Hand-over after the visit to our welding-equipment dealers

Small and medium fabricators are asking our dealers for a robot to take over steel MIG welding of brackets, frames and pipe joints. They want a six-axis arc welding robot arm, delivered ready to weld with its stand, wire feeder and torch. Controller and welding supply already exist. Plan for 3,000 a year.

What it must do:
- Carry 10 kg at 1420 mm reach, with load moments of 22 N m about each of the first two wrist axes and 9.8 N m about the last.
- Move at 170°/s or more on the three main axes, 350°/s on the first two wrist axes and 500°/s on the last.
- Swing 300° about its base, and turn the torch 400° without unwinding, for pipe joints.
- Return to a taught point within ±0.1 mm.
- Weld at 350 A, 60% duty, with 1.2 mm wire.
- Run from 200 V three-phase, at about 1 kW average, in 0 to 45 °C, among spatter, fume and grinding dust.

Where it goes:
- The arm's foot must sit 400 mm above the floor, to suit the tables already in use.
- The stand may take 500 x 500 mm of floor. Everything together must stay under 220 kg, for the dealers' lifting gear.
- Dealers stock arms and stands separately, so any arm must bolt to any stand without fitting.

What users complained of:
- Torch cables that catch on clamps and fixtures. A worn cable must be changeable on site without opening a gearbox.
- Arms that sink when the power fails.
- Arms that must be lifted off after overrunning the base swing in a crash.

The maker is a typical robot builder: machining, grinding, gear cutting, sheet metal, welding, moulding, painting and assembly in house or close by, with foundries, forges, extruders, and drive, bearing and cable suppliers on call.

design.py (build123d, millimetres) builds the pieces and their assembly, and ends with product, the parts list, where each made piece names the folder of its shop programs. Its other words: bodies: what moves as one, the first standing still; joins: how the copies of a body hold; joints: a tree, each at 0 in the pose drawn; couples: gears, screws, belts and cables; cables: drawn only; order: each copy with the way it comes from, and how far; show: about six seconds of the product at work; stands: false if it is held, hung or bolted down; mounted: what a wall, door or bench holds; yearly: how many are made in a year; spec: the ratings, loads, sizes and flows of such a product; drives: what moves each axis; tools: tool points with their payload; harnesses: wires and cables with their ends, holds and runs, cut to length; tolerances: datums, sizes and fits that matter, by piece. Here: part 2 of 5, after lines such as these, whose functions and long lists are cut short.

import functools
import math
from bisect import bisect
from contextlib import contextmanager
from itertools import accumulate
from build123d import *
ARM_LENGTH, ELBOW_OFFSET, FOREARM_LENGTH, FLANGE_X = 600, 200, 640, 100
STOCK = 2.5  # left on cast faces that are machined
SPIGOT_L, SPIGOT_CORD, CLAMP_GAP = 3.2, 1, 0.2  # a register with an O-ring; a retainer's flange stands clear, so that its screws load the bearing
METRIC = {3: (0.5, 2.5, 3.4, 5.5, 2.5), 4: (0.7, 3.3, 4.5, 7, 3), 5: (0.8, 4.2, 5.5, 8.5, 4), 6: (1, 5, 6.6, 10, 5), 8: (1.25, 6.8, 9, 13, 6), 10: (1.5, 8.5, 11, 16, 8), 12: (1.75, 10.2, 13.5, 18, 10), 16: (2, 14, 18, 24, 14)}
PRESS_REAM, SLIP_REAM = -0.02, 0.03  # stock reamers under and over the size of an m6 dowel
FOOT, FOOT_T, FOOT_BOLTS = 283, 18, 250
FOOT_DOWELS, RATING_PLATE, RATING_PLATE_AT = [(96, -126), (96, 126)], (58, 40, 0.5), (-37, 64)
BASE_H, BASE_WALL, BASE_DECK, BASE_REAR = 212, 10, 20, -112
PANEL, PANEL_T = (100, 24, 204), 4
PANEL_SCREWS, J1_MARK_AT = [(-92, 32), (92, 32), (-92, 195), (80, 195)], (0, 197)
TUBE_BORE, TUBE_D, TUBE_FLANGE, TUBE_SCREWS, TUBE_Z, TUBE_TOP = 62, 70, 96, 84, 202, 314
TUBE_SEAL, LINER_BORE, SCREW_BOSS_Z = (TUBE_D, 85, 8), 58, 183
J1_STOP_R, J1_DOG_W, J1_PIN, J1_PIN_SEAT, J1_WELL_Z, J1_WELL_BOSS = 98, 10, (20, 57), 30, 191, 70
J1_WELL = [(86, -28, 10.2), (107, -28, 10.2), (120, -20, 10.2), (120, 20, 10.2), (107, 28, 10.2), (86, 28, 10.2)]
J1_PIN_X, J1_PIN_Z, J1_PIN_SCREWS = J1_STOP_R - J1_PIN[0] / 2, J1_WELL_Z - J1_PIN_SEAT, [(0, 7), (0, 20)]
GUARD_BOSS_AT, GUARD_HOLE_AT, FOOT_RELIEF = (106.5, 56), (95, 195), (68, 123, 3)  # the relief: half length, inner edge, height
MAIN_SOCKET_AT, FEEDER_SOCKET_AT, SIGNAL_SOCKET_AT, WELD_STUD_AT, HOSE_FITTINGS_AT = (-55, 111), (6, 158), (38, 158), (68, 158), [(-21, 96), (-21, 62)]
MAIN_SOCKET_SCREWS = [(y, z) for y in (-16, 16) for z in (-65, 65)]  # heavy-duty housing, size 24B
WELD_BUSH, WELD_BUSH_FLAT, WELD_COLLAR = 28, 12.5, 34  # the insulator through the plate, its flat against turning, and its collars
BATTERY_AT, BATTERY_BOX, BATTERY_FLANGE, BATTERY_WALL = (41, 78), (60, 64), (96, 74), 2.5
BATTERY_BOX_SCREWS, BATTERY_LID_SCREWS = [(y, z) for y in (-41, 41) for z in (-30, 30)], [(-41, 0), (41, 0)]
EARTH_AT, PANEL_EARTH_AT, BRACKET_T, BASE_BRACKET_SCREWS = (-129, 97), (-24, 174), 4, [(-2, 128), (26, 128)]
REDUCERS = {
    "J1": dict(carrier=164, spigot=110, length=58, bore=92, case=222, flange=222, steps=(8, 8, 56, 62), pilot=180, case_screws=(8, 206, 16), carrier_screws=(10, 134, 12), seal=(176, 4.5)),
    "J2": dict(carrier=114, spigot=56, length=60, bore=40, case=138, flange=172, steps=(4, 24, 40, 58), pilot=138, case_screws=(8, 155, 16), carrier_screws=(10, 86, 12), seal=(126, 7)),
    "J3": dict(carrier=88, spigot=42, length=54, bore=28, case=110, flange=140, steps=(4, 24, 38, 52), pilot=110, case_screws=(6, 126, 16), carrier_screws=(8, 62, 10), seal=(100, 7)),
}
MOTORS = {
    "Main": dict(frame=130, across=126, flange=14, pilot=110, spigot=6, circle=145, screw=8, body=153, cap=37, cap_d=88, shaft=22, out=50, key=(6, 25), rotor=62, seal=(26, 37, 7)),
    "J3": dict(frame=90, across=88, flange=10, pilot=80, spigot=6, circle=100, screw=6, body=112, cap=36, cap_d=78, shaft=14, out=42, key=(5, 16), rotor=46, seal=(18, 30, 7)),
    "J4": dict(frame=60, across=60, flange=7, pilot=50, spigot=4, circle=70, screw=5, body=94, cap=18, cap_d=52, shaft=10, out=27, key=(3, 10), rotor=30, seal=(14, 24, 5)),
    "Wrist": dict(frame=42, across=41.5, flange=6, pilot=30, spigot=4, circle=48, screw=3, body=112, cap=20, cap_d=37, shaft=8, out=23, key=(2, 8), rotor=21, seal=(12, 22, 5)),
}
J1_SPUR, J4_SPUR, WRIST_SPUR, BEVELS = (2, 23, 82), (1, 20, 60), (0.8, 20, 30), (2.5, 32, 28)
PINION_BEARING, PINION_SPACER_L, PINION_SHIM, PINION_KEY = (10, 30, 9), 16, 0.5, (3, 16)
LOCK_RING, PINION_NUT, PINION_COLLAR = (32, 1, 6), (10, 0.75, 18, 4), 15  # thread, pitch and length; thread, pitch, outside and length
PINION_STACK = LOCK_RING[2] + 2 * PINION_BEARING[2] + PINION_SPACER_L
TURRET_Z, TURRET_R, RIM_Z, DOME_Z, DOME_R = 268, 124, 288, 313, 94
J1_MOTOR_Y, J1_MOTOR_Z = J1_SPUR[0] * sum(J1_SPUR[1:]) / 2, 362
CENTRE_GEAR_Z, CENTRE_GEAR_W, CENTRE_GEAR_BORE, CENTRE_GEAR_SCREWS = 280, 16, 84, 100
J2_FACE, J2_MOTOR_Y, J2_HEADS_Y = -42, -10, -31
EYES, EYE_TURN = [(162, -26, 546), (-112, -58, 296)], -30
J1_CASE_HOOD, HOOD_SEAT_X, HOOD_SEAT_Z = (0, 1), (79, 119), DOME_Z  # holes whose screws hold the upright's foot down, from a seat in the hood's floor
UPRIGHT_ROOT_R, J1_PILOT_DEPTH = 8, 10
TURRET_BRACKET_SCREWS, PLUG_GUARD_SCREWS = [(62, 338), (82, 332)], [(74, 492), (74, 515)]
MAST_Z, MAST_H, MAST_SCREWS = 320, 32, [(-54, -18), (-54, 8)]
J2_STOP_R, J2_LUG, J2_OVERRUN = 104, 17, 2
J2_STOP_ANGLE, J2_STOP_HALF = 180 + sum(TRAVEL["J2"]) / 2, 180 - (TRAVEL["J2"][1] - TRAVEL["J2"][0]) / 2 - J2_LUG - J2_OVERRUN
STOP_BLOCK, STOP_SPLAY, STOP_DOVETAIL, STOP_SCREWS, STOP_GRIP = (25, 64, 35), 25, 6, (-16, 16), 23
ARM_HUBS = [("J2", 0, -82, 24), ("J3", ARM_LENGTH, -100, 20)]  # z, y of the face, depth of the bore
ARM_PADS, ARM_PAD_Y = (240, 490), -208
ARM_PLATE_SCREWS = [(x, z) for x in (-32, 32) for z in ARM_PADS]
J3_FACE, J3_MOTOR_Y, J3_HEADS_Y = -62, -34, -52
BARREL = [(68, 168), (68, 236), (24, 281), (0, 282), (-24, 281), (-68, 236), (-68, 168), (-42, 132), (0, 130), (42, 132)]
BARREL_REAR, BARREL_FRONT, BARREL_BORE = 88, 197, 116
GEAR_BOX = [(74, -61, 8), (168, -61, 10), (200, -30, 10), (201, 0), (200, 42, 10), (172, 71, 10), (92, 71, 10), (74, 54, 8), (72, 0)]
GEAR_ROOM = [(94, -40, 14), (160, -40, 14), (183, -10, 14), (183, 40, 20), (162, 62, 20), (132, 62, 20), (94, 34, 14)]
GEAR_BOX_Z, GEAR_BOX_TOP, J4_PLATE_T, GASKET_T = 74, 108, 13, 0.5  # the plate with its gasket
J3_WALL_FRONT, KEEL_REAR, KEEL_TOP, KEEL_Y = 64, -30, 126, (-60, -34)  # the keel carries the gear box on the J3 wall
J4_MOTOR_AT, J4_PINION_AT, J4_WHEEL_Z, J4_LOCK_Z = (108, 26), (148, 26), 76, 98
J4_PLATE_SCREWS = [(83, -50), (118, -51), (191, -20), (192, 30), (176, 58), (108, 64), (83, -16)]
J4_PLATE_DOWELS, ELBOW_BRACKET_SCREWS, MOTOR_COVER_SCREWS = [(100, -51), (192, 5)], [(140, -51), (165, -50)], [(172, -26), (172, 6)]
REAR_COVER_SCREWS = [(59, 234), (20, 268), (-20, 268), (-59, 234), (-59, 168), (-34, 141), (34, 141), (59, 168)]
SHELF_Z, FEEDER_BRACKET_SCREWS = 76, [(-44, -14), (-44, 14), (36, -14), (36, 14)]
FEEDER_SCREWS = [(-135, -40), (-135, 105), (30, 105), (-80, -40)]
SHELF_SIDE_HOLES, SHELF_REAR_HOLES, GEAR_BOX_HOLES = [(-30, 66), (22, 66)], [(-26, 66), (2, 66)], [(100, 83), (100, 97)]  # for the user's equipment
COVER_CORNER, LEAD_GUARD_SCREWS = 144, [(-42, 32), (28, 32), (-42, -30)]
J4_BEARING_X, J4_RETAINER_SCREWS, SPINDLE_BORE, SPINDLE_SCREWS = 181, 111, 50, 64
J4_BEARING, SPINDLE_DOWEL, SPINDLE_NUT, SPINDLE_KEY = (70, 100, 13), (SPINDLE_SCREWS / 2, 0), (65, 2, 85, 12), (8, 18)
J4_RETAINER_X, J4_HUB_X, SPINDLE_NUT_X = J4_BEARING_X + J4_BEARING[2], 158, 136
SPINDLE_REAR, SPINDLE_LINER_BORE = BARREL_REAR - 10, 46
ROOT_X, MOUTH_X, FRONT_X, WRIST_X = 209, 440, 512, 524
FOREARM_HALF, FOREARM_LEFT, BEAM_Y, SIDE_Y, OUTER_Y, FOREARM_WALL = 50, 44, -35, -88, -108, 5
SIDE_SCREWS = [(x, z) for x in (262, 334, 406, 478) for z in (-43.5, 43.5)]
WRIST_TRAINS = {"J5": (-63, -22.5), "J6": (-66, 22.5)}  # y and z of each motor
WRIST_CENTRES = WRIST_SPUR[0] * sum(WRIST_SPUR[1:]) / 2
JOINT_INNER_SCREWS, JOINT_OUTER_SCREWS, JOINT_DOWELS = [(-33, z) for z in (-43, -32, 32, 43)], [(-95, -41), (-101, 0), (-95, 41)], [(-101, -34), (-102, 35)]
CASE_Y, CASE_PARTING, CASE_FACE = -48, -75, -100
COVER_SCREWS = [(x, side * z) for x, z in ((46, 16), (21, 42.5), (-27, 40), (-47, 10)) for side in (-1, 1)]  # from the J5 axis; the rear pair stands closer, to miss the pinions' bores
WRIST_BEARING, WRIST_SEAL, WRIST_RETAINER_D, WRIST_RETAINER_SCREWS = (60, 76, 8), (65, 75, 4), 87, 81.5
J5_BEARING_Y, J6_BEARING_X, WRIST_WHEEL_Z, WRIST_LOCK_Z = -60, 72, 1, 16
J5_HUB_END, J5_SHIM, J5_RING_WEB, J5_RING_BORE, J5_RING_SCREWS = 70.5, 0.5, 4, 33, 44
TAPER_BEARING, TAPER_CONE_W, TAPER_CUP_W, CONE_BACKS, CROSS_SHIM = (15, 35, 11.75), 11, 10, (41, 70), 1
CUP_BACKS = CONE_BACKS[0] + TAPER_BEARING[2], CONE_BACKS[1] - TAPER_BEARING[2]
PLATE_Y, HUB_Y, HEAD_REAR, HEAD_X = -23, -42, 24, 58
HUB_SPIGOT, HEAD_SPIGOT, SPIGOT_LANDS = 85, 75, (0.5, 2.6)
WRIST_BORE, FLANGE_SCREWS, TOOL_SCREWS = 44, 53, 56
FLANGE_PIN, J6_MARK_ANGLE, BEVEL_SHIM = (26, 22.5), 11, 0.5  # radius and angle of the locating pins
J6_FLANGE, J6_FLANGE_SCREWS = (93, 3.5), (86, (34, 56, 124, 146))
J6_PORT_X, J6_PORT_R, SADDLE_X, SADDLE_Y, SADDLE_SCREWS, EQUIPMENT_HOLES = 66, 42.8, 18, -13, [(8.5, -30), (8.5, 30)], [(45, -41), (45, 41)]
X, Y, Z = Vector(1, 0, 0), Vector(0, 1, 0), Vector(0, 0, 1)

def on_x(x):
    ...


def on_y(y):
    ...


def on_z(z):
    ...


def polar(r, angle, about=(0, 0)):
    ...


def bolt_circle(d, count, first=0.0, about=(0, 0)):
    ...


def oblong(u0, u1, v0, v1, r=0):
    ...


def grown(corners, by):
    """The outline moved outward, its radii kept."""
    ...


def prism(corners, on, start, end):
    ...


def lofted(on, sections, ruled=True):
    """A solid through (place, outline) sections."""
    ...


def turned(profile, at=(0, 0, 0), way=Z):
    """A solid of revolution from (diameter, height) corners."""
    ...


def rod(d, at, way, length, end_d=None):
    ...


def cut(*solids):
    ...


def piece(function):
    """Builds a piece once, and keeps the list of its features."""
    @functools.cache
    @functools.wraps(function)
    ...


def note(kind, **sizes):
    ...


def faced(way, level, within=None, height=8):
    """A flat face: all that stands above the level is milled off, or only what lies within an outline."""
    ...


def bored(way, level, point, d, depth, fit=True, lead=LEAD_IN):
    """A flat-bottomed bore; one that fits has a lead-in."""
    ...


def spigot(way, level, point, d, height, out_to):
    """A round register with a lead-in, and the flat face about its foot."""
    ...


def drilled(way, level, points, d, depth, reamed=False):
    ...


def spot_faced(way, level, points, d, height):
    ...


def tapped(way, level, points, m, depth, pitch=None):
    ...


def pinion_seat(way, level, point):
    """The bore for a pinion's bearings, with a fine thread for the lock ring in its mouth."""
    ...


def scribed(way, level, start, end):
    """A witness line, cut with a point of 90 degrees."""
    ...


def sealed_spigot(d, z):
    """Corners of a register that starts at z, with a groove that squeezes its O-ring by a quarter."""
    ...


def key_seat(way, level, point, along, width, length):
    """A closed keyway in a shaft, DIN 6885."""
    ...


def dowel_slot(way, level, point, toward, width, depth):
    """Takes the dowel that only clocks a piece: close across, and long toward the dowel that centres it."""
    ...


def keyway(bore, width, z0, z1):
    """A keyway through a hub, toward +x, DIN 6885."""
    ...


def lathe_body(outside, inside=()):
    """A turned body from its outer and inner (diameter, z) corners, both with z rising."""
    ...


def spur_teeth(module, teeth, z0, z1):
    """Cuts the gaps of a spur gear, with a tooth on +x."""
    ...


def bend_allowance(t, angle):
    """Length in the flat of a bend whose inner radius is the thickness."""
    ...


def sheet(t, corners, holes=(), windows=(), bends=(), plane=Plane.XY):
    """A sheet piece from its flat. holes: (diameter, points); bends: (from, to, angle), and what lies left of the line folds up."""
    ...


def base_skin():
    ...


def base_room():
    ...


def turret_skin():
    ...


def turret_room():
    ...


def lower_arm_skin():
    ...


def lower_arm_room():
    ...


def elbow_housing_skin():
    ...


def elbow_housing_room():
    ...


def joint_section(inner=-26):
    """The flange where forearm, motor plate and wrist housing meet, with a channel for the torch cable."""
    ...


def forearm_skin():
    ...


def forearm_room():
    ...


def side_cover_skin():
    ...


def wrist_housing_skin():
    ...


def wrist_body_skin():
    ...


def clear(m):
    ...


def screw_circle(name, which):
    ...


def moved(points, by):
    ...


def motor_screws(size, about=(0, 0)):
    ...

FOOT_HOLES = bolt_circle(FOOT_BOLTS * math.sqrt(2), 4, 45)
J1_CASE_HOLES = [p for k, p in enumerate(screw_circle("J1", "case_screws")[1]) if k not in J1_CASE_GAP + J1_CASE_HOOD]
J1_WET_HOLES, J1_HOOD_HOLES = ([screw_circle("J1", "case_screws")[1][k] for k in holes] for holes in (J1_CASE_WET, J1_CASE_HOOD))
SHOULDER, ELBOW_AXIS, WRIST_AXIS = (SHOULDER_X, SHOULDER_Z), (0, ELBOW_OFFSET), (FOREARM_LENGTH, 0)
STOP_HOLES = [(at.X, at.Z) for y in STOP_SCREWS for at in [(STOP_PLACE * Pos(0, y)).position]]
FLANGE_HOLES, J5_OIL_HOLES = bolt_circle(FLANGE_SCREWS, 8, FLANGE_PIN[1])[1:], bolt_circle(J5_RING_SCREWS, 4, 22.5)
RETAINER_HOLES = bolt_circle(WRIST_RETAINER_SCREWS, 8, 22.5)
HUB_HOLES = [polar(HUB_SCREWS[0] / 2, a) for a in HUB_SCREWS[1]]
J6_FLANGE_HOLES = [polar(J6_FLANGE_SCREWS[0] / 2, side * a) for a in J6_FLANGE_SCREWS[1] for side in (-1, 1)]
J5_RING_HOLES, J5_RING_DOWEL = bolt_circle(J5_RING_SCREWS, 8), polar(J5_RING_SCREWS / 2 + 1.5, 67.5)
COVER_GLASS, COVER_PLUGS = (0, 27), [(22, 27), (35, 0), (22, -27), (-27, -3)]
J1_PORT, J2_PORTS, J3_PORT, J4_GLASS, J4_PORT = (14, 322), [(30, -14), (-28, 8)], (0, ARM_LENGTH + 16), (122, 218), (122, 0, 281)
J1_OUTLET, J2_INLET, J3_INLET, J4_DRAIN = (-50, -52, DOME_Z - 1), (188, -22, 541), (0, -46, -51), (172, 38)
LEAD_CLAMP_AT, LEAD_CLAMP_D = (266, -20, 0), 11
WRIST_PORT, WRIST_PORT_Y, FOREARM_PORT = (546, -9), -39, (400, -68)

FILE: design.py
# ---- Base

@piece
def make_base():
    (m, carrier_holes), slot = screw_circle("J1", "carrier_screws"), J1_PIN[0] / 2 + 0.05
    with BuildPart() as base:
        add(base_skin())
        cut(base_room())
        faced(-Z, 0)
        half, edge, high = FOOT_RELIEF
        for side in (-1, 1):
            faced(-Z, high, oblong(-half, half, side * edge, side * (edge + 26), 10.2), high)
        drilled(-Z, 0, FOOT_HOLES, clear(16), FOOT_T + 2)
        tapped(-Z, 0, [EARTH_AT], 6, FOOT_T + 3)
        drilled(-Z, 0, FOOT_DOWELS[:1], 8 + SLIP_REAM, 11, reamed=True)
        dowel_slot(-Z, 0, FOOT_DOWELS[1], FOOT_DOWELS[0], 8 + SLIP_REAM, 11)
        faced(Z, BASE_H)
        faced(Z, J1_WELL_Z, J1_WELL, BASE_H - J1_WELL_Z)
        spot_faced(Z, FOOT_T, FOOT_HOLES, 32, 4)
        bored(Z, BASE_H, (0, 0), REDUCERS["J1"]["spigot"], BASE_H - TUBE_Z)
        bored(Z, TUBE_Z, (0, 0), TUBE_D, 12)
        tapped(Z, TUBE_Z, bolt_circle(TUBE_SCREWS, 4), 4, 12)
        tapped(Z, BASE_H, carrier_holes, m, 19)
        faced(-X, BASE_REAR, oblong(-150, 150, 22, 240, 12), 7)
        tapped(-X, BASE_REAR, [*PANEL_SCREWS, J1_MARK_AT, GUARD_BOSS_AT, GUARD_HOLE_AT], 6, 11)
        scribed(-X, BASE_REAR, J1_MARK_AT, (0, BASE_H))
        faced(X, J1_PIN_X, oblong(-slot, slot, J1_PIN_Z - 6.5, J1_WELL_Z + 8, 6.2), 30)
        tapped(X, J1_PIN_X, moved(J1_PIN_SCREWS, (0, J1_PIN_Z)), 6, 12)
    return base.part


def weld_bush_section(play=0):
    r, flat = WELD_BUSH / 2 + play, WELD_BUSH_FLAT + play
    half = math.sqrt(r * r - flat * flat)
    return Face(Wire([Edge.make_three_point_arc((-half, flat), (0, -r), (half, flat)), Edge.make_line((half, flat), (-half, flat))]))


@piece
def make_connector_plate():
    half, low, high = PANEL
    box, notch = BATTERY_BOX[0] / 2 + BATTERY_WALL + 0.5, J1_MARK_AT[1] - 7
    plan = [(-half, low, 5), (half, low, 5), (half, 186, 2), (89, 186, 3), (89, high, 2), (7, high, 1), (7, notch, 6), (-7, notch, 6), (-7, high, 1), (-half, high, 5)]
    with BuildPart() as plate:
        holes = [(clear(6), PANEL_SCREWS), (clear(4), BASE_BRACKET_SCREWS), (25.4, [FEEDER_SOCKET_AT]), (16.4, [SIGNAL_SOCKET_AT]), (14.4, HOSE_FITTINGS_AT)]
        sheet(PANEL_T, plan, holes, [moved(oblong(-18, 18, -57, 57, 2), MAIN_SOCKET_AT), moved(oblong(-box, box, -box, box, 5), BATTERY_AT), Pos(WELD_STUD_AT) * weld_bush_section(0.2)], plane=on_x(BASE_REAR - PANEL_T))
        tapped(-X, BASE_REAR - PANEL_T, moved(MAIN_SOCKET_SCREWS, MAIN_SOCKET_AT) + moved(BATTERY_BOX_SCREWS + BATTERY_LID_SCREWS, BATTERY_AT) + [PANEL_EARTH_AT], 4, PANEL_T + 2)
    return plate.part


def battery_cup(wall):
    a, deep = BATTERY_BOX[0] / 2 + wall, BATTERY_BOX[1] + wall
    return lofted(on_z, [(0, oblong(-a, a, -a, a, 2.5 + wall)), (deep, oblong(1.2 - a, a - 1.2, 1.2 - a, a - 1.2, 2.5 + wall))])


@piece
def make_battery_box():
    """z runs from its rim into the base."""
    a, b = BATTERY_FLANGE[0] / 2, BATTERY_FLANGE[1] / 2
    with BuildPart() as box:
        add(prism(oblong(-a, a, -b, b, 5), on_z, 0, BATTERY_WALL))
        add(battery_cup(BATTERY_WALL))
        cut(battery_cup(0))
        with Locations(*BATTERY_BOX_SCREWS, *BATTERY_LID_SCREWS):
            Hole(clear(4) / 2)
        Hole(5)  # for the holder's leads
    return box.part


def lid_body(wall):
    a, b = BATTERY_FLANGE[0] / 2, BATTERY_FLANGE[1] / 2 - 2
    plan = oblong(-30, 30, -30, 30, 4) if wall else [(a, -8, 6), (a, 8, 6), (31, b, 6), (-31, b, 6), (-a, 8, 6), (-a, -8, 6), (-31, -b, 6), (31, -b, 6)]
    return lofted(on_z, [(0, plan), (4 - wall, grown(plan, -0.3))])


@piece
def make_battery_lid():
    with BuildPart() as lid:
        add(lid_body(0))
        cut(lid_body(BATTERY_WALL))
        with Locations(*BATTERY_LID_SCREWS):
            Hole(clear(4) / 2)
    return lid.part


@piece
def make_cable_tube():
    top = TUBE_TOP - TUBE_Z
    with BuildPart() as tube:
        lathe_body([(TUBE_D - 1, -9), (TUBE_D - 0.04, -8), (TUBE_D - 0.04, -6), (TUBE_D - 3.1, -6), (TUBE_D - 3.1, -3.35), (TUBE_D - 0.04, -3.35), (TUBE_D - 0.04, 0), (TUBE_FLANGE, 0), (TUBE_FLANGE, 4), (TUBE_D, 4), (TUBE_D, top - 2.5), (TUBE_D - 2, top)],
                   [(TUBE_BORE + 2, -9), (TUBE_BORE, -7), (TUBE_BORE, top - 3), (TUBE_BORE + 3, top)])
        drilled(-Z, 0, bolt_circle(TUBE_SCREWS, 4), clear(4), 5)
    return tube.part


@piece
def make_tube_liner():
    """Keeps the cables off the steel of the J1 tube and its rims."""
    top = TUBE_TOP - TUBE_Z
    with BuildPart() as liner:
        lathe_body([(TUBE_BORE - 0.8, -13), (TUBE_BORE - 0.2, -12), (TUBE_BORE - 0.2, top - 24), (TUBE_BORE + 0.1, top - 22), (TUBE_BORE + 0.1, top), (TUBE_D - 2, top), (TUBE_D - 2, top + 4)],
                   [(LINER_BORE + 1.6, -13), (LINER_BORE, -10), (LINER_BORE, top - 1), (LINER_BORE + 2, top + 2.5), (LINER_BORE + 6, top + 4)])
    return liner.part


@piece
def make_stop_pin():
    """Normalised and left soft, so that it bends. The slot's flanks carry the load, and the screws only keep it in."""
    side, length = J1_PIN
    with BuildPart() as pin:
        add(prism(oblong(0, side, -side / 2, side / 2), on_z, 0, length))
        drilled(X, side, J1_PIN_SCREWS, clear(6), side + 0.5)
    return pin.part


def stop_block_body():
    """x points away from the J2 axis. The ends face the lug, and overhang to keep the sleeve on."""
    wide, length, high = STOP_BLOCK
    end = lambda x, z: length / 2 + x * math.tan(math.radians(STOP_SPLAY)) + (z - high / 2) * math.tan(math.radians(STOP_DOVETAIL))
    return lofted(on_z, [(z, [(x, side * end(x, z)) for x, side in ((-wide / 2, -1), (wide / 2, -1), (wide / 2, 1), (-wide / 2, 1))]) for z in (0, high)])


@piece
def make_stop_block():
    holes, high = [(0, y) for y in STOP_SCREWS], STOP_BLOCK[2]
    with BuildPart() as block:
        add(stop_block_body())
        spot_faced(Z, STOP_GRIP, holes, 19, high - STOP_GRIP)
        drilled(Z, STOP_GRIP, holes, 12.5, STOP_GRIP + 0.5)
    return block.part


@piece
def make_stop_sleeve():
    """90 Shore A, with 30 mm of rubber before each end of the block."""
    at = lambda r: (*polar(r, J2_STOP_HALF, (-J2_STOP_R, 0)), 3)
    half = [(STOP_BLOCK[0] / 2 + 4.5, 42, 6), at(121), at(90), (-STOP_BLOCK[0] / 2 - 3, 29, 20)]
    with BuildPart() as sleeve:
        add(prism(half + [(x, -y, r) for x, y, r in half[::-1]], on_z, 0, STOP_BLOCK[2]))
        cut(stop_block_body())
    return sleeve.part


# ---- Spur gears

def gear_blank(module, teeth, z0, z1):
    d = module * (teeth + 2)
    return [(d - 0.6, z0), (d, z0 + 0.3), (d, z1 - 0.3), (d - 0.6, z1)]


def plain_bore(d, z0, z1):
    return [(d + 0.8, z0), (d, z0 + 0.4), (d, z1 - 0.4), (d + 0.8, z1)]


@piece
def make_centre_gear():
    module, _, teeth = J1_SPUR
    with BuildPart() as gear:
        lathe_body(gear_blank(module, teeth, 0, CENTRE_GEAR_W), plain_bore(CENTRE_GEAR_BORE, 0, 9) + [(138, 9), (142, CENTRE_GEAR_W)])
        drilled(Z, 9, bolt_circle(CENTRE_GEAR_SCREWS, 6), clear(6), 10)
        spur_teeth(module, teeth, 0, CENTRE_GEAR_W)
    return gear.part


J1_PINION_L, J1_PINION_SEAT = 76, 64


@piece
def make_j1_pinion():
    module, teeth, _ = J1_SPUR
    bore = MOTORS["Main"]["shaft"]
    with BuildPart() as gear:
        lathe_body([(35, 0), (36, 0.5), (36, J1_PINION_L - 21), *gear_blank(module, teeth, J1_PINION_L - 18, J1_PINION_L)], plain_bore(bore, 0, J1_PINION_SEAT) + [(30, J1_PINION_SEAT), (30, J1_PINION_L)])
        keyway(bore, MOTORS["Main"]["key"][0], 0, J1_PINION_SEAT)
        spur_teeth(module, teeth, J1_PINION_L - 21, J1_PINION_L)
    return gear.part


def pinion_length(size):
    """From the motor shaft's shoulder to just past its end."""
    return MOTORS[size]["out"] - MOTORS[size]["spigot"] - 0.5


def motor_pinion(size, module, teeth, width):
    length, hub, bore = pinion_length(size), module * (teeth - 2.5) - 0.5, MOTORS[size]["shaft"]
    with BuildPart() as gear:
        lathe_body([(hub - 0.6, 0), (hub, 0.3), (hub, length - width), *gear_blank(module, teeth, length - width, length)], plain_bore(bore, 0, length))
        keyway(bore, MOTORS[size]["key"][0], 0, length)
        spur_teeth(module, teeth, length - width, length)
    return gear.part


def spur_wheel(module, teeth, width, length):
    """Its hub reaches through the lock ring, and carries the nut's load to the bearings."""
    bore = PINION_BEARING[0]
    with BuildPart() as gear:
        lathe_body([*gear_blank(module, teeth, 0, width), (PINION_COLLAR, width), (PINION_COLLAR, length - 0.3), (PINION_COLLAR - 0.6, length)], plain_bore(bore, 0, length))
        keyway(bore, PINION_KEY[0], 0, length)
        spur_teeth(module, teeth, 0, width)
    return gear.part


@piece
def make_j4_pinion():
    return motor_pinion("J4", *J4_SPUR[:2], 13)


@piece
def make_j4_wheel():
    return spur_wheel(*J4_SPUR[::2], 12, J4_LOCK_Z + LOCK_RING[2] - J4_WHEEL_Z)


@piece
def make_wrist_pinion():
    return motor_pinion("Wrist", *WRIST_SPUR[:2], 11)


@piece
def make_wrist_wheel():
    return spur_wheel(*WRIST_SPUR[::2], 10, WRIST_LOCK_Z + LOCK_RING[2] - WRIST_WHEEL_Z)


def spacer(bore, outside, length):
    with BuildPart() as sleeve:
        lathe_body([(outside - 0.4, 0), (outside, 0.2), (outside, length - 0.2), (outside - 0.4, length)], plain_bore(bore, 0, length))
    return sleeve.part


@piece
def make_inner_spacer():
    return spacer(PINION_BEARING[0] + 0.2, PINION_COLLAR, PINION_SPACER_L)


@piece
def make_outer_spacer():
    return spacer(24, PINION_BEARING[1] - 0.2, PINION_SPACER_L)


# ---- Turret and lower arm

def plug_hole(way, at, depth):
    """A seat for a taper plug M10 x 1, DIN 906, in a top or bottom face."""
    spot_faced(way, at[2], [at], 16, 3)
    tapped(way, at[2], [at], 10, depth, 1)


@piece
def make_turret():
    motor = MOTORS["Main"]
    m, carrier_holes = screw_circle("J2", "carrier_screws")
    with BuildPart() as turret:
        add(turret_skin())
        cut(turret_room())
        # underside: the J1 case and the tube's seal
        faced(-Z, TURRET_Z)
        bored(-Z, TURRET_Z, (0, 0), REDUCERS["J1"]["pilot"], J1_PILOT_DEPTH)
        bored(-Z, 301, (0, 0), *TUBE_SEAL[1:])
        drilled(-Z, TURRET_Z, J1_CASE_HOLES, clear(8), RIM_Z - TURRET_Z)
        drilled(-Z, TURRET_Z, J1_HOOD_HOLES, clear(8), HOOD_SEAT_Z + 1 - TURRET_Z)
        # top: the J1 motor, the lifting eyes, the mast and the grease ports
        faced(Z, J1_MOTOR_Z, oblong(-78, 78, 36, 182, 12), 4)
        bored(Z, J1_MOTOR_Z, (0, J1_MOTOR_Y), motor["pilot"], 8)
        tapped(Z, J1_MOTOR_Z, motor_screws("Main", (0, J1_MOTOR_Y)), motor["screw"], 18)
        spot_faced(Z, RIM_Z - 1.5, [p for p in J1_CASE_HOLES if p[1] < 60], 14.5, 3.5)
        spot_faced(Z, RIM_Z - 1.5, [p for p in J1_CASE_HOLES if p[1] > 60], 14.5, J1_MOTOR_Z - RIM_Z + 1.5)
        faced(Z, EYES[0][2])
        spot_faced(Z, EYES[1][2], [EYES[1]], 30, 4)
        for x, y, z in EYES:
            tapped(Z, z, [(x, y)], 10, 20)
        faced(Z, MAST_Z, oblong(-76, -32, -38, 26, 12), 4)
        tapped(Z, MAST_Z, MAST_SCREWS, 6, 10)
        plug_hole(Z, J1_OUTLET, 13)
        plug_hole(Z, J2_INLET, 10)
        drilled(Z, J2_INLET[2], [J2_INLET], 8, 57)
        # right: the J2 carrier and stops
        faced(-Y, J2_FACE, oblong(0, 290, 318, 600, 32), 5)
        bored(-Y, J2_FACE, SHOULDER, REDUCERS["J2"]["spigot"], 17)
        drilled(-Y, J2_FACE, moved(carrier_holes, SHOULDER), clear(m), 17)
        tapped(-Y, J2_FACE, STOP_HOLES, 12, 25)
        tapped(-Y, J2_FACE, TURRET_BRACKET_SCREWS, 6, 11)
        # left: the seat in the hood's floor, the J2 motor, the guard and the J1 grease port
        faced(Y, J2_MOTOR_Y + STOCK, oblong(*HOOD_SEAT_X, HOOD_SEAT_Z, HOOD_SEAT_Z + 20, 8.2), 72)
        faced(Y, J2_MOTOR_Y, oblong(36, 100, 478, 526, 12), 4)
        tapped(Y, J2_MOTOR_Y, PLUG_GUARD_SCREWS, 6, 11)
        faced(Y, J2_MOTOR_Y, moved(oblong(-68, 68, -68, 68, 12), SHOULDER), 4)
        bored(Y, J2_MOTOR_Y, SHOULDER, motor["pilot"], J2_MOTOR_Y - J2_HEADS_Y)
        tapped(Y, J2_MOTOR_Y, motor_screws("Main", SHOULDER), motor["screw"], 18)
        spot_faced(Y, 156, [J1_PORT], 16, 12)
        drilled(Y, 156, [J1_PORT], 6, 28)
        tapped(Y, 156, [J1_PORT], 10, 10, 1)
    return turret.part


@piece
def make_lower_arm():
    with BuildPart() as arm:
        add(lower_arm_skin())
        cut(lower_arm_room())
        for name, z, y, deep in ARM_HUBS:
            m, holes = screw_circle(name, "case_screws")
            reach = REDUCERS[name]["flange"] / 2 + 1.5
            faced(Y, y, oblong(-reach, reach, z - reach, z + reach, reach - 0.5), 7)
            bored(Y, y, (0, z), REDUCERS[name]["pilot"], deep)
            tapped(Y, y, moved(holes, (0, z)), m, 2 * m + 1)
        for ports, y in ((J2_PORTS, -124), ([J3_PORT], -139)):
            spot_faced(-Y, y, ports, 20, 3)
            tapped(-Y, y, ports, 10, 10, 1)
            drilled(-Y, y, ports, 6, 22)
        faced(-Y, ARM_PAD_Y)
        tapped(-Y, ARM_PAD_Y, ARM_PLATE_SCREWS, 6, 19)
    return arm.part


# ---- Elbow

@piece
def make_elbow_housing():
    motor = MOTORS["J3"]
    m, carrier_holes = screw_circle("J3", "carrier_screws")
    with BuildPart() as elbow:
        add(elbow_housing_skin())
        cut(elbow_housing_room())
        # right: the J3 carrier
        faced(-Y, J3_FACE, oblong(-100, 110, -100, 100, 32), 4)
        bored(-Y, J3_FACE, (0, 0), REDUCERS["J3"]["spigot"], 15)
        drilled(-Y, J3_FACE, carrier_holes, clear(m), 15)
        # left: the J3 motor and the sight glass
        faced(Y, J3_MOTOR_Y, oblong(-49, 48, -70, 48, 12), 4)
        bored(Y, J3_MOTOR_Y, (0, 0), motor["pilot"], J3_MOTOR_Y - J3_HEADS_Y)
        tapped(Y, J3_MOTOR_Y, motor_screws("J3"), motor["screw"], 12)
        spot_faced(Y, 71, [J4_GLASS], 32, 4)
        tapped(Y, 71, [J4_GLASS], 16, 22, 1.5)
        tapped(Y, 71, GEAR_BOX_HOLES, 5, 8)
        tapped(Y, 28, SHELF_SIDE_HOLES, 6, 10)
        # front and rear: the J4 bearing and the cover
        faced(X, BARREL_FRONT)
        bored(X, BARREL_FRONT, ELBOW_AXIS, J4_BEARING[1], BARREL_FRONT - J4_BEARING_X)
        bored(X, J4_BEARING_X, ELBOW_AXIS, 90, 9, fit=False)
        tapped(X, BARREL_FRONT, bolt_circle(J4_RETAINER_SCREWS, 10, 0, ELBOW_AXIS), 4, 11)
        faced(-X, BARREL_REAR, oblong(-100, 100, 128, 320, 12), 4)
        bored(-X, BARREL_REAR, ELBOW_AXIS, BARREL_BORE + 5.4, 1.5, fit=False)  # squeezes the cover's O-ring by a quarter
        bored(-X, BARREL_REAR + 1.5, ELBOW_AXIS, BARREL_BORE, 17)
        tapped(-X, BARREL_REAR, REAR_COVER_SCREWS, 5, 12)
        tapped(-X, -62, SHELF_REAR_HOLES, 6, 10)
        # underside: the J4 pinion shaft and motor plate, and the J3 grease inlet
        faced(-Z, GEAR_BOX_Z, oblong(71, 230, -90, 100, 12), 4)
        bored(-Z, J4_LOCK_Z - 2, J4_PINION_AT, LOCK_RING[0] + 1, 2, fit=False)
        pinion_seat(-Z, J4_LOCK_Z, J4_PINION_AT)
        tapped(-Z, GEAR_BOX_Z, J4_PLATE_SCREWS + ELBOW_BRACKET_SCREWS, 5, 14)
        drilled(-Z, GEAR_BOX_Z, J4_PLATE_DOWELS, 5 + PRESS_REAM, 7, reamed=True)
        plug_hole(-Z, J3_INLET, 10)
        # top: the feeder's shelf and the oil filler
        faced(Z, SHELF_Z, [(-85, -85, 12), (KEEL_REAR - 1, -85, 12), (KEEL_REAR - 1, KEEL_Y[1] + 1, 1), (52, KEEL_Y[1] + 1, 12), (52, 50, 12), (-85, 50, 12)], 4)
        tapped(Z, SHELF_Z, FEEDER_BRACKET_SCREWS, 6, 22)
        plug_hole(Z, J4_PORT, 10)
        drilled(Z, J4_PORT[2], [J4_PORT], 6, 24)
    return elbow.part


@functools.cache
def j4_motor_plate_skin():
    return lofted(on_z, [(GEAR_BOX_Z - J4_PLATE_T - 1.5, grown(GEAR_BOX, -0.8)), (GEAR_BOX_Z + 1.5, GEAR_BOX)])


@piece
def make_j4_motor_plate():
    under, top, motor = GEAR_BOX_Z - J4_PLATE_T, GEAR_BOX_Z - GASKET_T, MOTORS["J4"]
    with BuildPart() as plate:
        add(j4_motor_plate_skin())
        faced(-Z, under)
        bored(-Z, under, J4_MOTOR_AT, motor["pilot"], motor["spigot"] + 0.5)
        tapped(-Z, under, motor_screws("J4", J4_MOTOR_AT), motor["screw"], 8.5)
        tapped(-Z, under, MOTOR_COVER_SCREWS, 5, 8.7)
        tapped(-Z, under, [J4_DRAIN], 10, J4_PLATE_T + 2, 1)
        faced(Z, top)
        bored(Z, top, J4_PINION_AT, 22, 4.5, fit=False)
        drilled(Z, top, [J4_MOTOR_AT], 24, 10)
        drilled(Z, top, J4_PLATE_SCREWS + ELBOW_BRACKET_SCREWS, clear(5), J4_PLATE_T)
        drilled(Z, top, J4_PLATE_DOWELS, 5 + SLIP_REAM, 5.5, reamed=True)
    return plate.part


J4_GASKET_HOLES = [(clear(5), J4_PLATE_SCREWS + ELBOW_BRACKET_SCREWS), (5, J4_PLATE_DOWELS)]


@piece
def make_j4_gasket():
    with BuildPart() as gasket:
        sheet(GASKET_T, GEAR_BOX, J4_GASKET_HOLES, [GEAR_ROOM])
    return gasket.part


@functools.cache
def j4_rear_cover_skin():
    plan = [(y, z, 0 if y == 0 else 8) for y, z in BARREL]
    with BuildPart() as skin:
        add(lofted(on_x, [(BARREL_REAR - 10, grown(plan, -2.5)), (BARREL_REAR - 8, grown(plan, -0.5)), (BARREL_REAR + 1.5, plan)]))
        add(rod(BARREL_BORE + 4, (BARREL_REAR, *ELBOW_AXIS), X, 6.5, BARREL_BORE + 3))
        cut(turned([(0, -11), (58, -11), (56, 1.5), (58, 8), (0, 8)], (BARREL_REAR, *ELBOW_AXIS), X))
    return skin.part


@piece
def make_j4_rear_cover():
    with BuildPart() as cover:
        add(j4_rear_cover_skin())
        faced(X, BARREL_REAR + 5)
        spigot(X, BARREL_REAR + 5, ELBOW_AXIS, BARREL_BORE - 0.14, 5, 176)
        bored(X, BARREL_REAR + 5, ELBOW_AXIS, 80, 8)
        bored(X, BARREL_REAR - 3, ELBOW_AXIS, 62, 7.5, fit=False)
        drilled(X, BARREL_REAR, REAR_COVER_SCREWS, clear(5), 10.5)
        spot_faced(-X, BARREL_REAR - 6, REAR_COVER_SCREWS, 9.5, 5)
    return cover.part


@piece
def make_j4_spindle():
    rear, front, seat, (m, pitch, _, nut) = SPINDLE_REAR, ROOT_X + 3, J4_BEARING[0], SPINDLE_NUT
    start, relief = SPINDLE_NUT_X - nut - 4, SPINDLE_NUT_X + 3
    with BuildPart() as spindle:
        lathe_body([(58, rear), (60, rear + 2.5), (60, start - 1), (m, start + 1.5), (m, relief), (m - 3, relief), (m - 3, relief + 4), (m, relief + 4), (m, J4_HUB_X + 1), (seat - 1, J4_HUB_X + 1), (seat, J4_HUB_X + 1.5),
                    (seat, J4_RETAINER_X), (80, J4_RETAINER_X), (80, front - 1), (79, front)],
                   [(SPINDLE_BORE + 4, rear), (SPINDLE_BORE, rear + 3), (SPINDLE_BORE, front - 0.5), (SPINDLE_BORE + 1, front)])
        thread(True, m, pitch, (0, 0, start), (0, 0, relief))
        tapped(Z, front, bolt_circle(SPINDLE_SCREWS, 8, 22.5), 6, 11)
        drilled(Z, front, [SPINDLE_DOWEL], 5 + PRESS_REAM, 7, reamed=True)
        for side in (-1, 1):
            key_seat(X * side, side * seat / 2, (0, J4_BEARING_X - 11), Z, *SPINDLE_KEY)
    return spindle.part


@piece
def make_spindle_liner():
    """Keeps the wrist leads and the torch cable off the spindle and the forearm's root; both mouths flare."""
    rear, front, bore = SPINDLE_REAR, ROOT_X + 24, SPINDLE_LINER_BORE
    with BuildPart() as liner:
        lathe_body([(SPINDLE_BORE + 8, rear - 6), (SPINDLE_BORE + 8, rear), (SPINDLE_BORE + 0.2, rear), (SPINDLE_BORE + 0.2, rear + 28), (SPINDLE_BORE - 0.2, rear + 30), (SPINDLE_BORE - 0.2, front - 1), (SPINDLE_BORE - 0.8, front)],
                   [(bore + 9, rear - 6), (bore + 4, rear - 4), (bore + 1, rear - 1), (bore, rear + 3), (bore, front - 8), (bore + 0.6, front - 3), (bore + 2, front)])
    return liner.part


@piece
def make_j4_sleeve():
    """Carries the nut's load past the pinion to the hypoid ring and the bearing."""
    return spacer(SPINDLE_NUT[0] + 0.2, 75, J4_HUB_X - SPINDLE_NUT_X)


J4_RETAINER_L, WRIST_RETAINER_L = 13, 9


def retainer(outside, length, bearing_d, inside, holes, m, mark):
    """Clamps a bearing's outer ring with its spigot, on z = 0, and carries the lip seal and a witness line."""
    lathe_body([*sealed_spigot(bearing_d, 0), (outside, SPIGOT_L), (outside, length - 0.3), (outside - 0.6, length)], inside)
    drilled(Z, length, holes, clear(m), length - SPIGOT_L + 0.5)
    scribed(Z, length, polar(inside[-1][0] / 2 - 1, mark), polar(outside / 2 + 1, mark))


@piece
def make_j4_retainer():
    holes, top = bolt_circle(J4_RETAINER_SCREWS, 10), J4_RETAINER_L
    with BuildPart() as ring:
        retainer(123, top, J4_BEARING[1], [(95.6, 0), (95, 0.6), (95, top - 2), (80.6, top - 2), (80.6, top)], holes, 4, 90)
        spot_faced(Z, top - 4, holes, 7.5, 4)
    return ring.part

# ---- Forearm

@piece
def make_forearm():
    with BuildPart() as forearm:
        add(forearm_skin())
        cut(forearm_room())
        faced(-Y, SIDE_Y, oblong(200, FRONT_X - 14, -75, 75, 12), 4)
        tapped(-Y, SIDE_Y, SIDE_SCREWS, 4, 7.2)
        faced(-X, ROOT_X)
        bored(-X, ROOT_X, (0, 0), 80, 3)
        bored(-X, ROOT_X + 3, (0, 0), SPINDLE_BORE, 13, fit=False)
        drilled(-X, ROOT_X + 3, bolt_circle(SPINDLE_SCREWS, 8, 22.5), clear(6), 13)
        drilled(-X, ROOT_X + 3, [SPINDLE_DOWEL], 5 + SLIP_REAM, 6, reamed=True)
        faced(X, FRONT_X)
        faced(X, FRONT_X - 10, oblong(-88.5, -40.5, -45, 45, 4), 10)  # room for the motors' flanges
        tapped(X, FRONT_X, JOINT_INNER_SCREWS, 5, 10)
        drilled(X, FRONT_X, JOINT_OUTER_SCREWS, clear(5), 15)
        drilled(X, FRONT_X, JOINT_DOWELS, 4 + SLIP_REAM, 8, reamed=True)
        spot_faced(-Z, 1 - FOREARM_HALF, [LEAD_CLAMP_AT, FOREARM_PORT], 12, 2)
        drilled(-Z, 1 - FOREARM_HALF, [LEAD_CLAMP_AT], clear(6), 5)
        tapped(-Z, 1 - FOREARM_HALF, [FOREARM_PORT], 6, 7)
    return forearm.part


def side_cover_pocket():
    return lofted(on_y, [(SIDE_Y + 2, oblong(243, FRONT_X - 25, -36, 36, 16)), (-96, oblong(247, FRONT_X - 26, -34.5, 34.5, 16)), (OUTER_Y + 3, oblong(264, FRONT_X - 28, -29, 29, 14))])


@functools.cache
def side_cover_room():
    with BuildPart() as room:
        add(side_cover_pocket())
        for y, z in JOINT_OUTER_SCREWS:  # notches for the wrist's screws
            add(lofted(on_y, [(SIDE_Y + 2, oblong(FRONT_X - 20, FRONT_X, z - 6 - 9 * (z < 0), z + 6 + 9 * (z > 0), 3)), (OUTER_Y - 2, oblong(FRONT_X - 21, FRONT_X, z - 7 - 9 * (z < 0), z + 7 + 9 * (z > 0), 3))]))
    return room.part


@piece
def make_side_cover():
    with BuildPart() as cover:
        add(side_cover_skin())
        cut(side_cover_room())
        faced(Y, SIDE_Y)
        drilled(Y, SIDE_Y, SIDE_SCREWS, clear(4), 7)
        for x, z in SIDE_SCREWS:  # the heads' recesses run out to the edge
            out = math.copysign(1, z)
            faced(-Y, SIDE_Y - 6, oblong(x - 5.4, x + 5.4, z - 5.2 * out, z + 14 * out, 5.2), 15)
    return cover.part


# ---- Wrist

def pinion_axis(train):
    y, z = WRIST_TRAINS[train]
    return y - WRIST_CENTRES, z


@functools.cache
def wrist_motor_plate_skin():
    return lofted(on_x, [(FRONT_X - 1.5, grown(joint_section(), -0.6)), (WRIST_X + 1.5, joint_section())])


@piece
def make_wrist_motor_plate():
    motor, thick = MOTORS["Wrist"], WRIST_X - FRONT_X
    with BuildPart() as plate:
        add(wrist_motor_plate_skin())
        faced(-X, FRONT_X)
        faced(X, WRIST_X)
        for train, at in WRIST_TRAINS.items():
            bored(-X, FRONT_X, at, motor["pilot"], motor["spigot"] + 0.5)
            tapped(-X, FRONT_X, motor_screws("Wrist", at), motor["screw"], 7)
            bored(X, WRIST_X, pinion_axis(train), PINION_NUT[2] + 1.5, 6, fit=False)
        drilled(X, WRIST_X, list(WRIST_TRAINS.values()), 18, 9)
        drilled(X, WRIST_X, JOINT_INNER_SCREWS + JOINT_OUTER_SCREWS, clear(5), thick + 0.5)
        drilled(X, WRIST_X, JOINT_DOWELS, 4 + PRESS_REAM, thick + 0.5, reamed=True)
    return plate.part


COVER_PLAN = [(52, -19, 9), (52, 19, 9), (24, 48.5, 9), (-30, 46, 9), (-53, 22, 9), (-53, -22, 9), (-30, -46, 9), (24, -48.5, 9)]


@functools.cache
def wrist_shaft_room():
    with BuildPart() as room:
        add(prism(oblong(-91, -54, -36, 36, 10), on_x, WRIST_X - 10, WRIST_X + 12))
        add(prism(oblong(-63, -54, -32, 32, 4), on_x, WRIST_X - 10, WRIST_X + 48))
        add([rod(24, (WRIST_X - 10, *pinion_axis(train)), X, 60, 23) for train in WRIST_TRAINS])
    return room.part


@functools.cache
def wrist_housing_room():
    with BuildPart() as room:
        add(turned([(0, 36), (67, 36), (64, 75), (76, 75), (79, 118), (0, 118)], (FOREARM_LENGTH, 0, 0), -Y))
        add(wrist_shaft_room())
    return room.part


@piece
def make_wrist_housing():
    (_, seat, wide), mouth = WRIST_BEARING, J5_BEARING_Y + SPIGOT_L - CLAMP_GAP
    with BuildPart() as housing:
        add(wrist_housing_skin())
        cut(wrist_housing_room())
        # outer side: the cover's recess and the gear room
        faced(-Y, CASE_FACE, moved([(80, -75, 12), (80, 75, 12), (-8, 75, 12), (-57, 24, 12), (-57, -24, 12), (-8, -75, 12)], WRIST_AXIS), 9)
        bored(-Y, CASE_FACE, WRIST_AXIS, 83, J5_BEARING_Y - wide - 3 - CASE_FACE, fit=False)
        tapped(-Y, CASE_FACE, moved(COVER_SCREWS, WRIST_AXIS), 4, 7)
        # inner side: the J5 bearing and its retainer
        faced(Y, CASE_Y, oblong(FOREARM_LENGTH - 82, FOREARM_LENGTH + 80, -75, 75, 12), 12)
        bored(Y, CASE_Y, WRIST_AXIS, WRIST_RETAINER_D + 1, CASE_Y - mouth, fit=False)
        bored(Y, mouth, WRIST_AXIS, seat, mouth - J5_BEARING_Y + wide)
        bored(Y, J5_BEARING_Y - wide, WRIST_AXIS, seat - 6, 4, fit=False)
        tapped(Y, mouth, moved(RETAINER_HOLES, WRIST_AXIS), 3, 7.5)
        spot_faced(Y, WRIST_PORT_Y, [WRIST_PORT], 16, 4)
        tapped(Y, WRIST_PORT_Y, [WRIST_PORT], 10, 10, 1)
        drilled(Y, WRIST_PORT_Y, [WRIST_PORT], 6, 17)
        # rear: the two gear trains
        faced(-X, WRIST_X)
        for train, at in WRIST_TRAINS.items():
            bored(-X, WRIST_X, pinion_axis(train), LOCK_RING[0] + 0.5, WRIST_LOCK_Z, fit=False)
            bored(-X, WRIST_X, at, 20, WRIST_LOCK_Z, fit=False)
            pinion_seat(-X, WRIST_X + WRIST_LOCK_Z, pinion_axis(train))
            drilled(-X, WRIST_X + WRIST_LOCK_Z + PINION_STACK + PINION_SHIM, [pinion_axis(train)], 19, 35)
        drilled(-X, WRIST_X + 12, [(-80, 0)], 9, 64)  # oil way
        drilled(-X, WRIST_X, JOINT_INNER_SCREWS, clear(5), 11)
        tapped(-X, WRIST_X, JOINT_OUTER_SCREWS, 5, 11)
        drilled(-X, WRIST_X, JOINT_DOWELS, 4 + SLIP_REAM, 5.5, reamed=True)
    return housing.part


GASKET_HOLES, WRIST_COVER_T, COVER_SEAT = [(4, COVER_SCREWS), (83, [(0, 0)])], 7, 6


@functools.cache
def wrist_cover_skin():
    return lofted(on_z, [(-1.5, COVER_PLAN), (WRIST_COVER_T - 2, grown(COVER_PLAN, -0.4)), (WRIST_COVER_T, grown(COVER_PLAN, -2))])


@piece
def make_wrist_cover():
    with BuildPart() as cover:
        add(wrist_cover_skin())
        faced(-Z, 0)
        drilled(Z, WRIST_COVER_T, COVER_SCREWS, clear(4), WRIST_COVER_T + 0.5)
        spot_faced(Z, 4, COVER_SCREWS, 7.5, 3)
        spot_faced(Z, COVER_SEAT, COVER_PLUGS, 14, 1)
        tapped(Z, COVER_SEAT, COVER_PLUGS, 10, WRIST_COVER_T + 2, 1)
        spot_faced(Z, COVER_SEAT, [COVER_GLASS], 23, 1)
        tapped(Z, COVER_SEAT, [COVER_GLASS], 16, WRIST_COVER_T + 3, 1.5)
    return cover.part


@piece
def make_wrist_gasket():
    with BuildPart() as gasket:
        sheet(GASKET_T, COVER_PLAN, GASKET_HOLES)
    return gasket.part


@piece
def make_wrist_retainer():
    top, (_, seal, wide) = WRIST_RETAINER_L, WRIST_SEAL
    with BuildPart() as ring:
        retainer(WRIST_RETAINER_D, top, WRIST_BEARING[1], [(70, 0), (70, top - wide), (seal, top - wide), (seal, top - 0.6), (seal + 0.6, top)], RETAINER_HOLES, 3, J6_MARK_ANGLE)
    return ring.part


@piece
def make_j5_hub():
    """z is the distance from the J6 axis."""
    face, seat, bore, end, cup = -HUB_Y, -J5_BEARING_Y, WRIST_BEARING[0], J5_HUB_END, TAPER_BEARING[1]
    with BuildPart() as hub:
        lathe_body([*sealed_spigot(HUB_SPIGOT, face - SPIGOT_L), (100, face), (100, face + 5), (WRIST_SEAL[0], face + 5), (WRIST_SEAL[0], seat - 1), (WRIST_SEAL[0] - 0.8, seat), (bore, seat), (bore, end - 0.5), (bore - 1, end)],
                   [(79, face - SPIGOT_L), (78, face - 2), (cup + 1, face - 2), (cup, face - 1.5), (cup, CUP_BACKS[0]), (cup - 6, CUP_BACKS[0]), (cup - 6, CUP_BACKS[1]), (cup, CUP_BACKS[1]), (cup, end - 0.5), (cup + 1, end)])
        tapped(-Z, face, HUB_HOLES, 4, 6.5)
        tapped(Z, end, J5_RING_HOLES, 4, 9)
        drilled(Z, end, J5_OIL_HOLES, 5, end - face + 3)
        drilled(Z, end, [J5_RING_DOWEL], 5 + PRESS_REAM, 8, reamed=True)
    return hub.part


@piece
def make_j5_shim():
    """Stocked from 0.3 to 0.7 in steps of 0.02. It backs the ring gear under every screw."""
    with BuildPart() as shim:
        sheet(J5_SHIM, Face(Wire.make_circle(WRIST_BEARING[0] / 2 - 0.5)), [(TAPER_BEARING[1] + 1, [(0, 0)]), (clear(4), J5_RING_HOLES), (5.3, [*J5_OIL_HOLES, J5_RING_DOWEL])])
    return shim.part


CROSS_SHAFT_END, SPACER_L = 90, CONE_BACKS[1] - CONE_BACKS[0] - 2 * TAPER_CONE_W - CROSS_SHIM


@piece
def make_bearing_spacer():
    return spacer(TAPER_BEARING[0] + 0.2, 20, SPACER_L)


def wrist_body_room():
    return turned([(0, HEAD_REAR + 10.5), (68, HEAD_REAR + 10.5, 4), (70, HEAD_X + 5), (0, HEAD_X + 5)], way=X)


@piece
def make_wrist_body():
    with BuildPart() as body:
        add(wrist_body_skin())
        cut(wrist_body_room())
        faced(-Y, HUB_Y, oblong(-80, 51, -80, 80, 12), 7)
        bored(-Y, HUB_Y, (0, 0), HUB_SPIGOT, 14)
        drilled(-Y, HUB_Y, HUB_HOLES, clear(4), 20)
        tapped(-Y, HUB_Y, EQUIPMENT_HOLES, 4, 8)
        faced(X, HEAD_X)
        bored(X, HEAD_X, (0, 0), HEAD_SPIGOT, HEAD_X - HEAD_REAR - 8)
        bored(X, HEAD_REAR + 8, (0, 0), 54, 4)
        bored(X, HEAD_REAR + 4, (0, 0), WRIST_BORE, 5, fit=False)
        tapped(X, HEAD_X, J6_FLANGE_HOLES, 3, 7.5)
        scribed(X, HEAD_X, (HUB_Y, 0), (CASE_Y, 0))
        spot_faced(Y, PLATE_Y - 3.5, HUB_HOLES, 7.5, 6)
        for x, z in SADDLE_SCREWS:  # open to the rear, as the cable's plug slides in along the J6 axis
            faced(Y, SADDLE_Y, oblong(x - 18, x + 8.5, z - 8.5, z + 8.5, 8.2), 3)
        tapped(Y, SADDLE_Y, SADDLE_SCREWS, 4, 9.5)
    return body.part


@piece
def make_j6_housing():
    _, seat, wide = WRIST_BEARING
    front, flange, seat_x = J6_BEARING_X + wide + SPIGOT_L - CLAMP_GAP, J6_FLANGE[0], HEAD_X + J6_FLANGE[1]
    with BuildPart() as ring:
        lathe_body([*sealed_spigot(HEAD_SPIGOT, HEAD_X - SPIGOT_L), (flange, HEAD_X), (flange, seat_x), (WRIST_RETAINER_D, seat_x), (WRIST_RETAINER_D, front)], [(seat - 6, HEAD_X - SPIGOT_L), (seat - 6, J6_BEARING_X), (seat, J6_BEARING_X), (seat, front - 0.3), (seat + 0.6, front)])
        tapped(Z, front, RETAINER_HOLES, 3, 7.5)
        spot_faced(Z, seat_x, J6_FLANGE_HOLES, 6, front - seat_x)
        drilled(Z, seat_x, J6_FLANGE_HOLES, clear(3), J6_FLANGE[1] + 0.5)
        for side in (-1, 1):  # the bevels' oil goes in at one, and air or old oil out at the other
            spot_faced(Y * side, side * J6_PORT_R, [(0, J6_PORT_X)], 13, 4)
            tapped(Y * side, side * J6_PORT_R, [(0, J6_PORT_X)], 8, 10.5, 1)
    return ring.part


@piece
def make_tool_flange():
    seat, _, wide = WRIST_BEARING
    rear, d, holes = J6_BEARING_X + wide, WRIST_SEAL[0], FLANGE_HOLES
    with BuildPart() as flange:
        lathe_body([(d - 0.8, rear), (d, rear + 1), (d, FLANGE_X - 0.5), (d - 1, FLANGE_X)], [(seat + 0.8, rear), (seat + 0.04, rear + 0.4), (seat + 0.04, rear + 3.3), (WRIST_BORE, rear + 3.3), (WRIST_BORE, FLANGE_X - 0.3), (WRIST_BORE + 0.6, FLANGE_X)])
        drilled(Z, FLANGE_X, holes, clear(3), FLANGE_X - rear - 3)
        spot_faced(Z, FLANGE_X - 3.5, holes, 6, 3.5)
        tapped(Z, FLANGE_X, bolt_circle(TOOL_SCREWS, 8), 4, 9)
        drilled(Z, FLANGE_X, [polar(*FLANGE_PIN)], 4 + SLIP_REAM, FLANGE_X - rear - 3, reamed=True)
        scribed(Z, FLANGE_X, polar(WRIST_BORE / 2 - 1, J6_MARK_ANGLE), polar(d / 2 + 1, J6_MARK_ANGLE))
    return flange.part


# ---- Sheet metal

COVER_FRONT = COVER_CORNER - bend_allowance(BRACKET_T, 90) / 2 + 2 * BRACKET_T


@piece
def make_motor_cover():
    """Left wall, front wall and a top tab; the flat's u runs along x, then across the front."""
    t, corner, left, low, high = BRACKET_T, COVER_CORNER, 76, -56, GEAR_BOX_Z - J4_PLATE_T
    fold = high - 2 * t + bend_allowance(t, 90) / 2
    front = lambda y: corner + bend_allowance(t, 90) / 2 + left - 2 * t - y
    tab = lambda x: fold + x - corner + bend_allowance(t, 90) - 3 * t
    flat = [(60, low, 3), (front(-58), low, 3), (front(-58), 48, 3), (front(-40), 48), (front(-40), tab(181), 4), (front(22), tab(181), 4), (front(22), 48), (190, 48),
            (corner + 7, 2), (corner - 7, 2), (corner - 7, 6), (corner + 5, 6), (186, 49.5, 2), (186, 60), (54, 60, 3)]
    with BuildPart() as cover:
        sheet(t, flat, [(clear(5) + 0.5, [(front(y), tab(x)) for x, y in MOTOR_COVER_SCREWS])], [oblong(90, 95, 12, 54, 2)],
              [((corner, 2), (corner, low), 90), ((front(22), fold), (front(-40), fold), -90)], on_y(left))
        tapped(X, COVER_FRONT, LEAD_GUARD_SCREWS, 6, t + 2)
    return cover.part


@piece
def make_lead_guard():
    """Its wing shields the J4 motor's leads from spatter."""
    with BuildPart() as guard:
        sheet(BRACKET_T, [(68, -42, 4), (68, 46, 4), (-104, 46, 4), (-52, -42, 4)], [(clear(6), LEAD_GUARD_SCREWS)], plane=on_x(COVER_FRONT))
    return guard.part


@piece
def make_feeder_bracket():
    plan = [(-150, -30, 4), (-180, -30, 6), (-180, -88, 4), (-160, -88, 4), (-160, -60, 4), (-96, -60, 4), (-96, -94, 5), (50, -94, 5),
            (50, KEEL_Y[0] - 3, 4), (KEEL_REAR - 4, KEEL_Y[0] - 3, 2), (KEEL_REAR - 4, KEEL_Y[1] + 2, 2), (50, KEEL_Y[1] + 2, 12), (50, 120, 6), (-150, 120, 6)]
    holes = [(clear(6), FEEDER_BRACKET_SCREWS + FEEDER_SCREWS)]
    with BuildPart() as plate:
        sheet(BRACKET_T, plan, holes, [oblong(x - 7, x + 7, -74, -68, 2) for x in (-72, 30)], plane=on_z(SHELF_Z))
    return plate.part


@piece
def make_base_bracket():
    """Its long leg reaches to where the harness starts its coil round the J1 axis; the short one relieves the weld lead."""
    right, left = -26, 50
    leg = lambda x: bend_allowance(BRACKET_T, 90) / 2 + x - BASE_REAR - 2 * BRACKET_T
    long_leg = [(-80, 138, 10), (-20, 70, 6), (22, 70, 3), (22, 50, 3), (-29, 50, 10), (-89, 118, 6)]
    short_leg = [(-82, 118, 6), (-52, 142, 3), (-52, 166, 3), (-74, 166, 3), (-88, 138, 3)]
    flat = [(left + leg(x), z, r) for x, z, r in short_leg] + [(right - leg(x), z, r) for x, z, r in long_leg]
    with BuildPart() as bracket:
        sheet(BRACKET_T, flat, bends=[((left, 138), (left, 118), 90), ((right, 118), (right, 138), 90)], plane=on_x(BASE_REAR))
        tapped(-X, BASE_REAR, BASE_BRACKET_SCREWS, 4, BRACKET_T + 2)
    return bracket.part


@piece
def make_turret_mast():
    """Stands at the mouth of the J1 tube, and takes the cables round with the turret: one tongue for the harness, one for the weld lead."""
    fold = -23
    tip = fold + bend_allowance(BRACKET_T, 90) / 2 + MAST_H - 2 * BRACKET_T
    flat = [(-64, -30, 4), (tip, -30, 4), (tip, -20, 4), (tip - 12, -15, 4), (-36, -15, 6), (-36, 1, 6), (tip, 1, 4), (tip, 18, 4), (-64, 18, 4)]
    with BuildPart() as mast:
        sheet(BRACKET_T, flat, [(clear(6), MAST_SCREWS)], bends=[((fold, 18), (fold, 1), 90), ((fold, -15), (fold, -30), 90)], plane=on_z(MAST_Z))
    return mast.part


@piece
def make_plug_guard():
    """Shields the plugs of the J1 motor."""
    with BuildPart() as guard:
        sheet(BRACKET_T, oblong(-52, 82, 482, 525, 6), [(clear(6), PLUG_GUARD_SCREWS)], plane=on_y(J2_MOTOR_Y + BRACKET_T))
    return guard.part


@piece
def make_turret_bracket():
    with BuildPart() as bracket:
        sheet(BRACKET_T, [(92, 322, 4), (92, 339, 4), (76, 350, 4), (30, 350, 4), (24, 364, 4), (-12, 364, 4), (-12, 322, 4)], [(clear(6), TURRET_BRACKET_SCREWS)], bends=[((49, 322), (49, 350), 90)], plane=on_y(J2_FACE))
    return bracket.part


@piece
def make_arm_plate():
    """Carries the harness along the arm, with a tongue for each loop."""
    low, high = ARM_PADS[0] - 11, ARM_PADS[1] + 11
    flat = [(-10, low - 36, 4), (10, low - 36, 4), (10, low, 4), (43, low, 8), (43, high, 8), (10, high, 4), (10, high + 36, 4), (-10, high + 36, 4), (-10, high, 4), (-43, high, 8),
            (-43, 345, 2), (-63, 365, 4), (-76, 352, 4), (-43, 319, 4), (-43, low, 8), (-10, low, 4)]
    with BuildPart() as plate:
        sheet(BRACKET_T, flat, [(clear(6), ARM_PLATE_SCREWS)], plane=on_y(ARM_PAD_Y))
    return plate.part


@piece
def make_elbow_bracket():
    flat = [(130, -42, 4), (130, -82, 6), (176, -109, 4), (186, -92, 4), (156, -74, 3), (174, -60, 4), (174, -42, 4)]
    with BuildPart() as bracket:
        sheet(BRACKET_T, flat, [(clear(5), ELBOW_BRACKET_SCREWS)], plane=on_z(GEAR_BOX_Z - J4_PLATE_T - BRACKET_T))
    return bracket.part


# ================================================================ Bought pieces

def thread(male, d, pitch, start, end):
    note("thread", spec={"male": male, "d": d, "pitch": pitch, "from": list(start), "to": list(end)})


def hexagon(flats, z0, z1):
    return prism(bolt_circle(flats / math.cos(math.pi / 6), 6), on_z, z0, z1)


def ring(bore, outside, z0, z1):
    return turned([(bore, z0), (outside, z0), (outside, z1), (bore, z1)])


@piece
def make_screw(m, length):
    pitch, _, _, head, key = METRIC[m]
    with BuildPart() as screw:
        add(turned([(0, -length), (m - pitch, -length), (m, pitch / 2 - length), (m, 0), (head, 0), (head, 0.9 * m), (head - 0.2 * m, m), (0, m)]))
        cut(hexagon(key, 0.45 * m, m))
    return screw.part


@piece
def make_ring(bore, outside, thick):
    """Washer or shim."""
    with BuildPart() as washer:
        add(ring(bore, outside, 0, thick))
    return washer.part
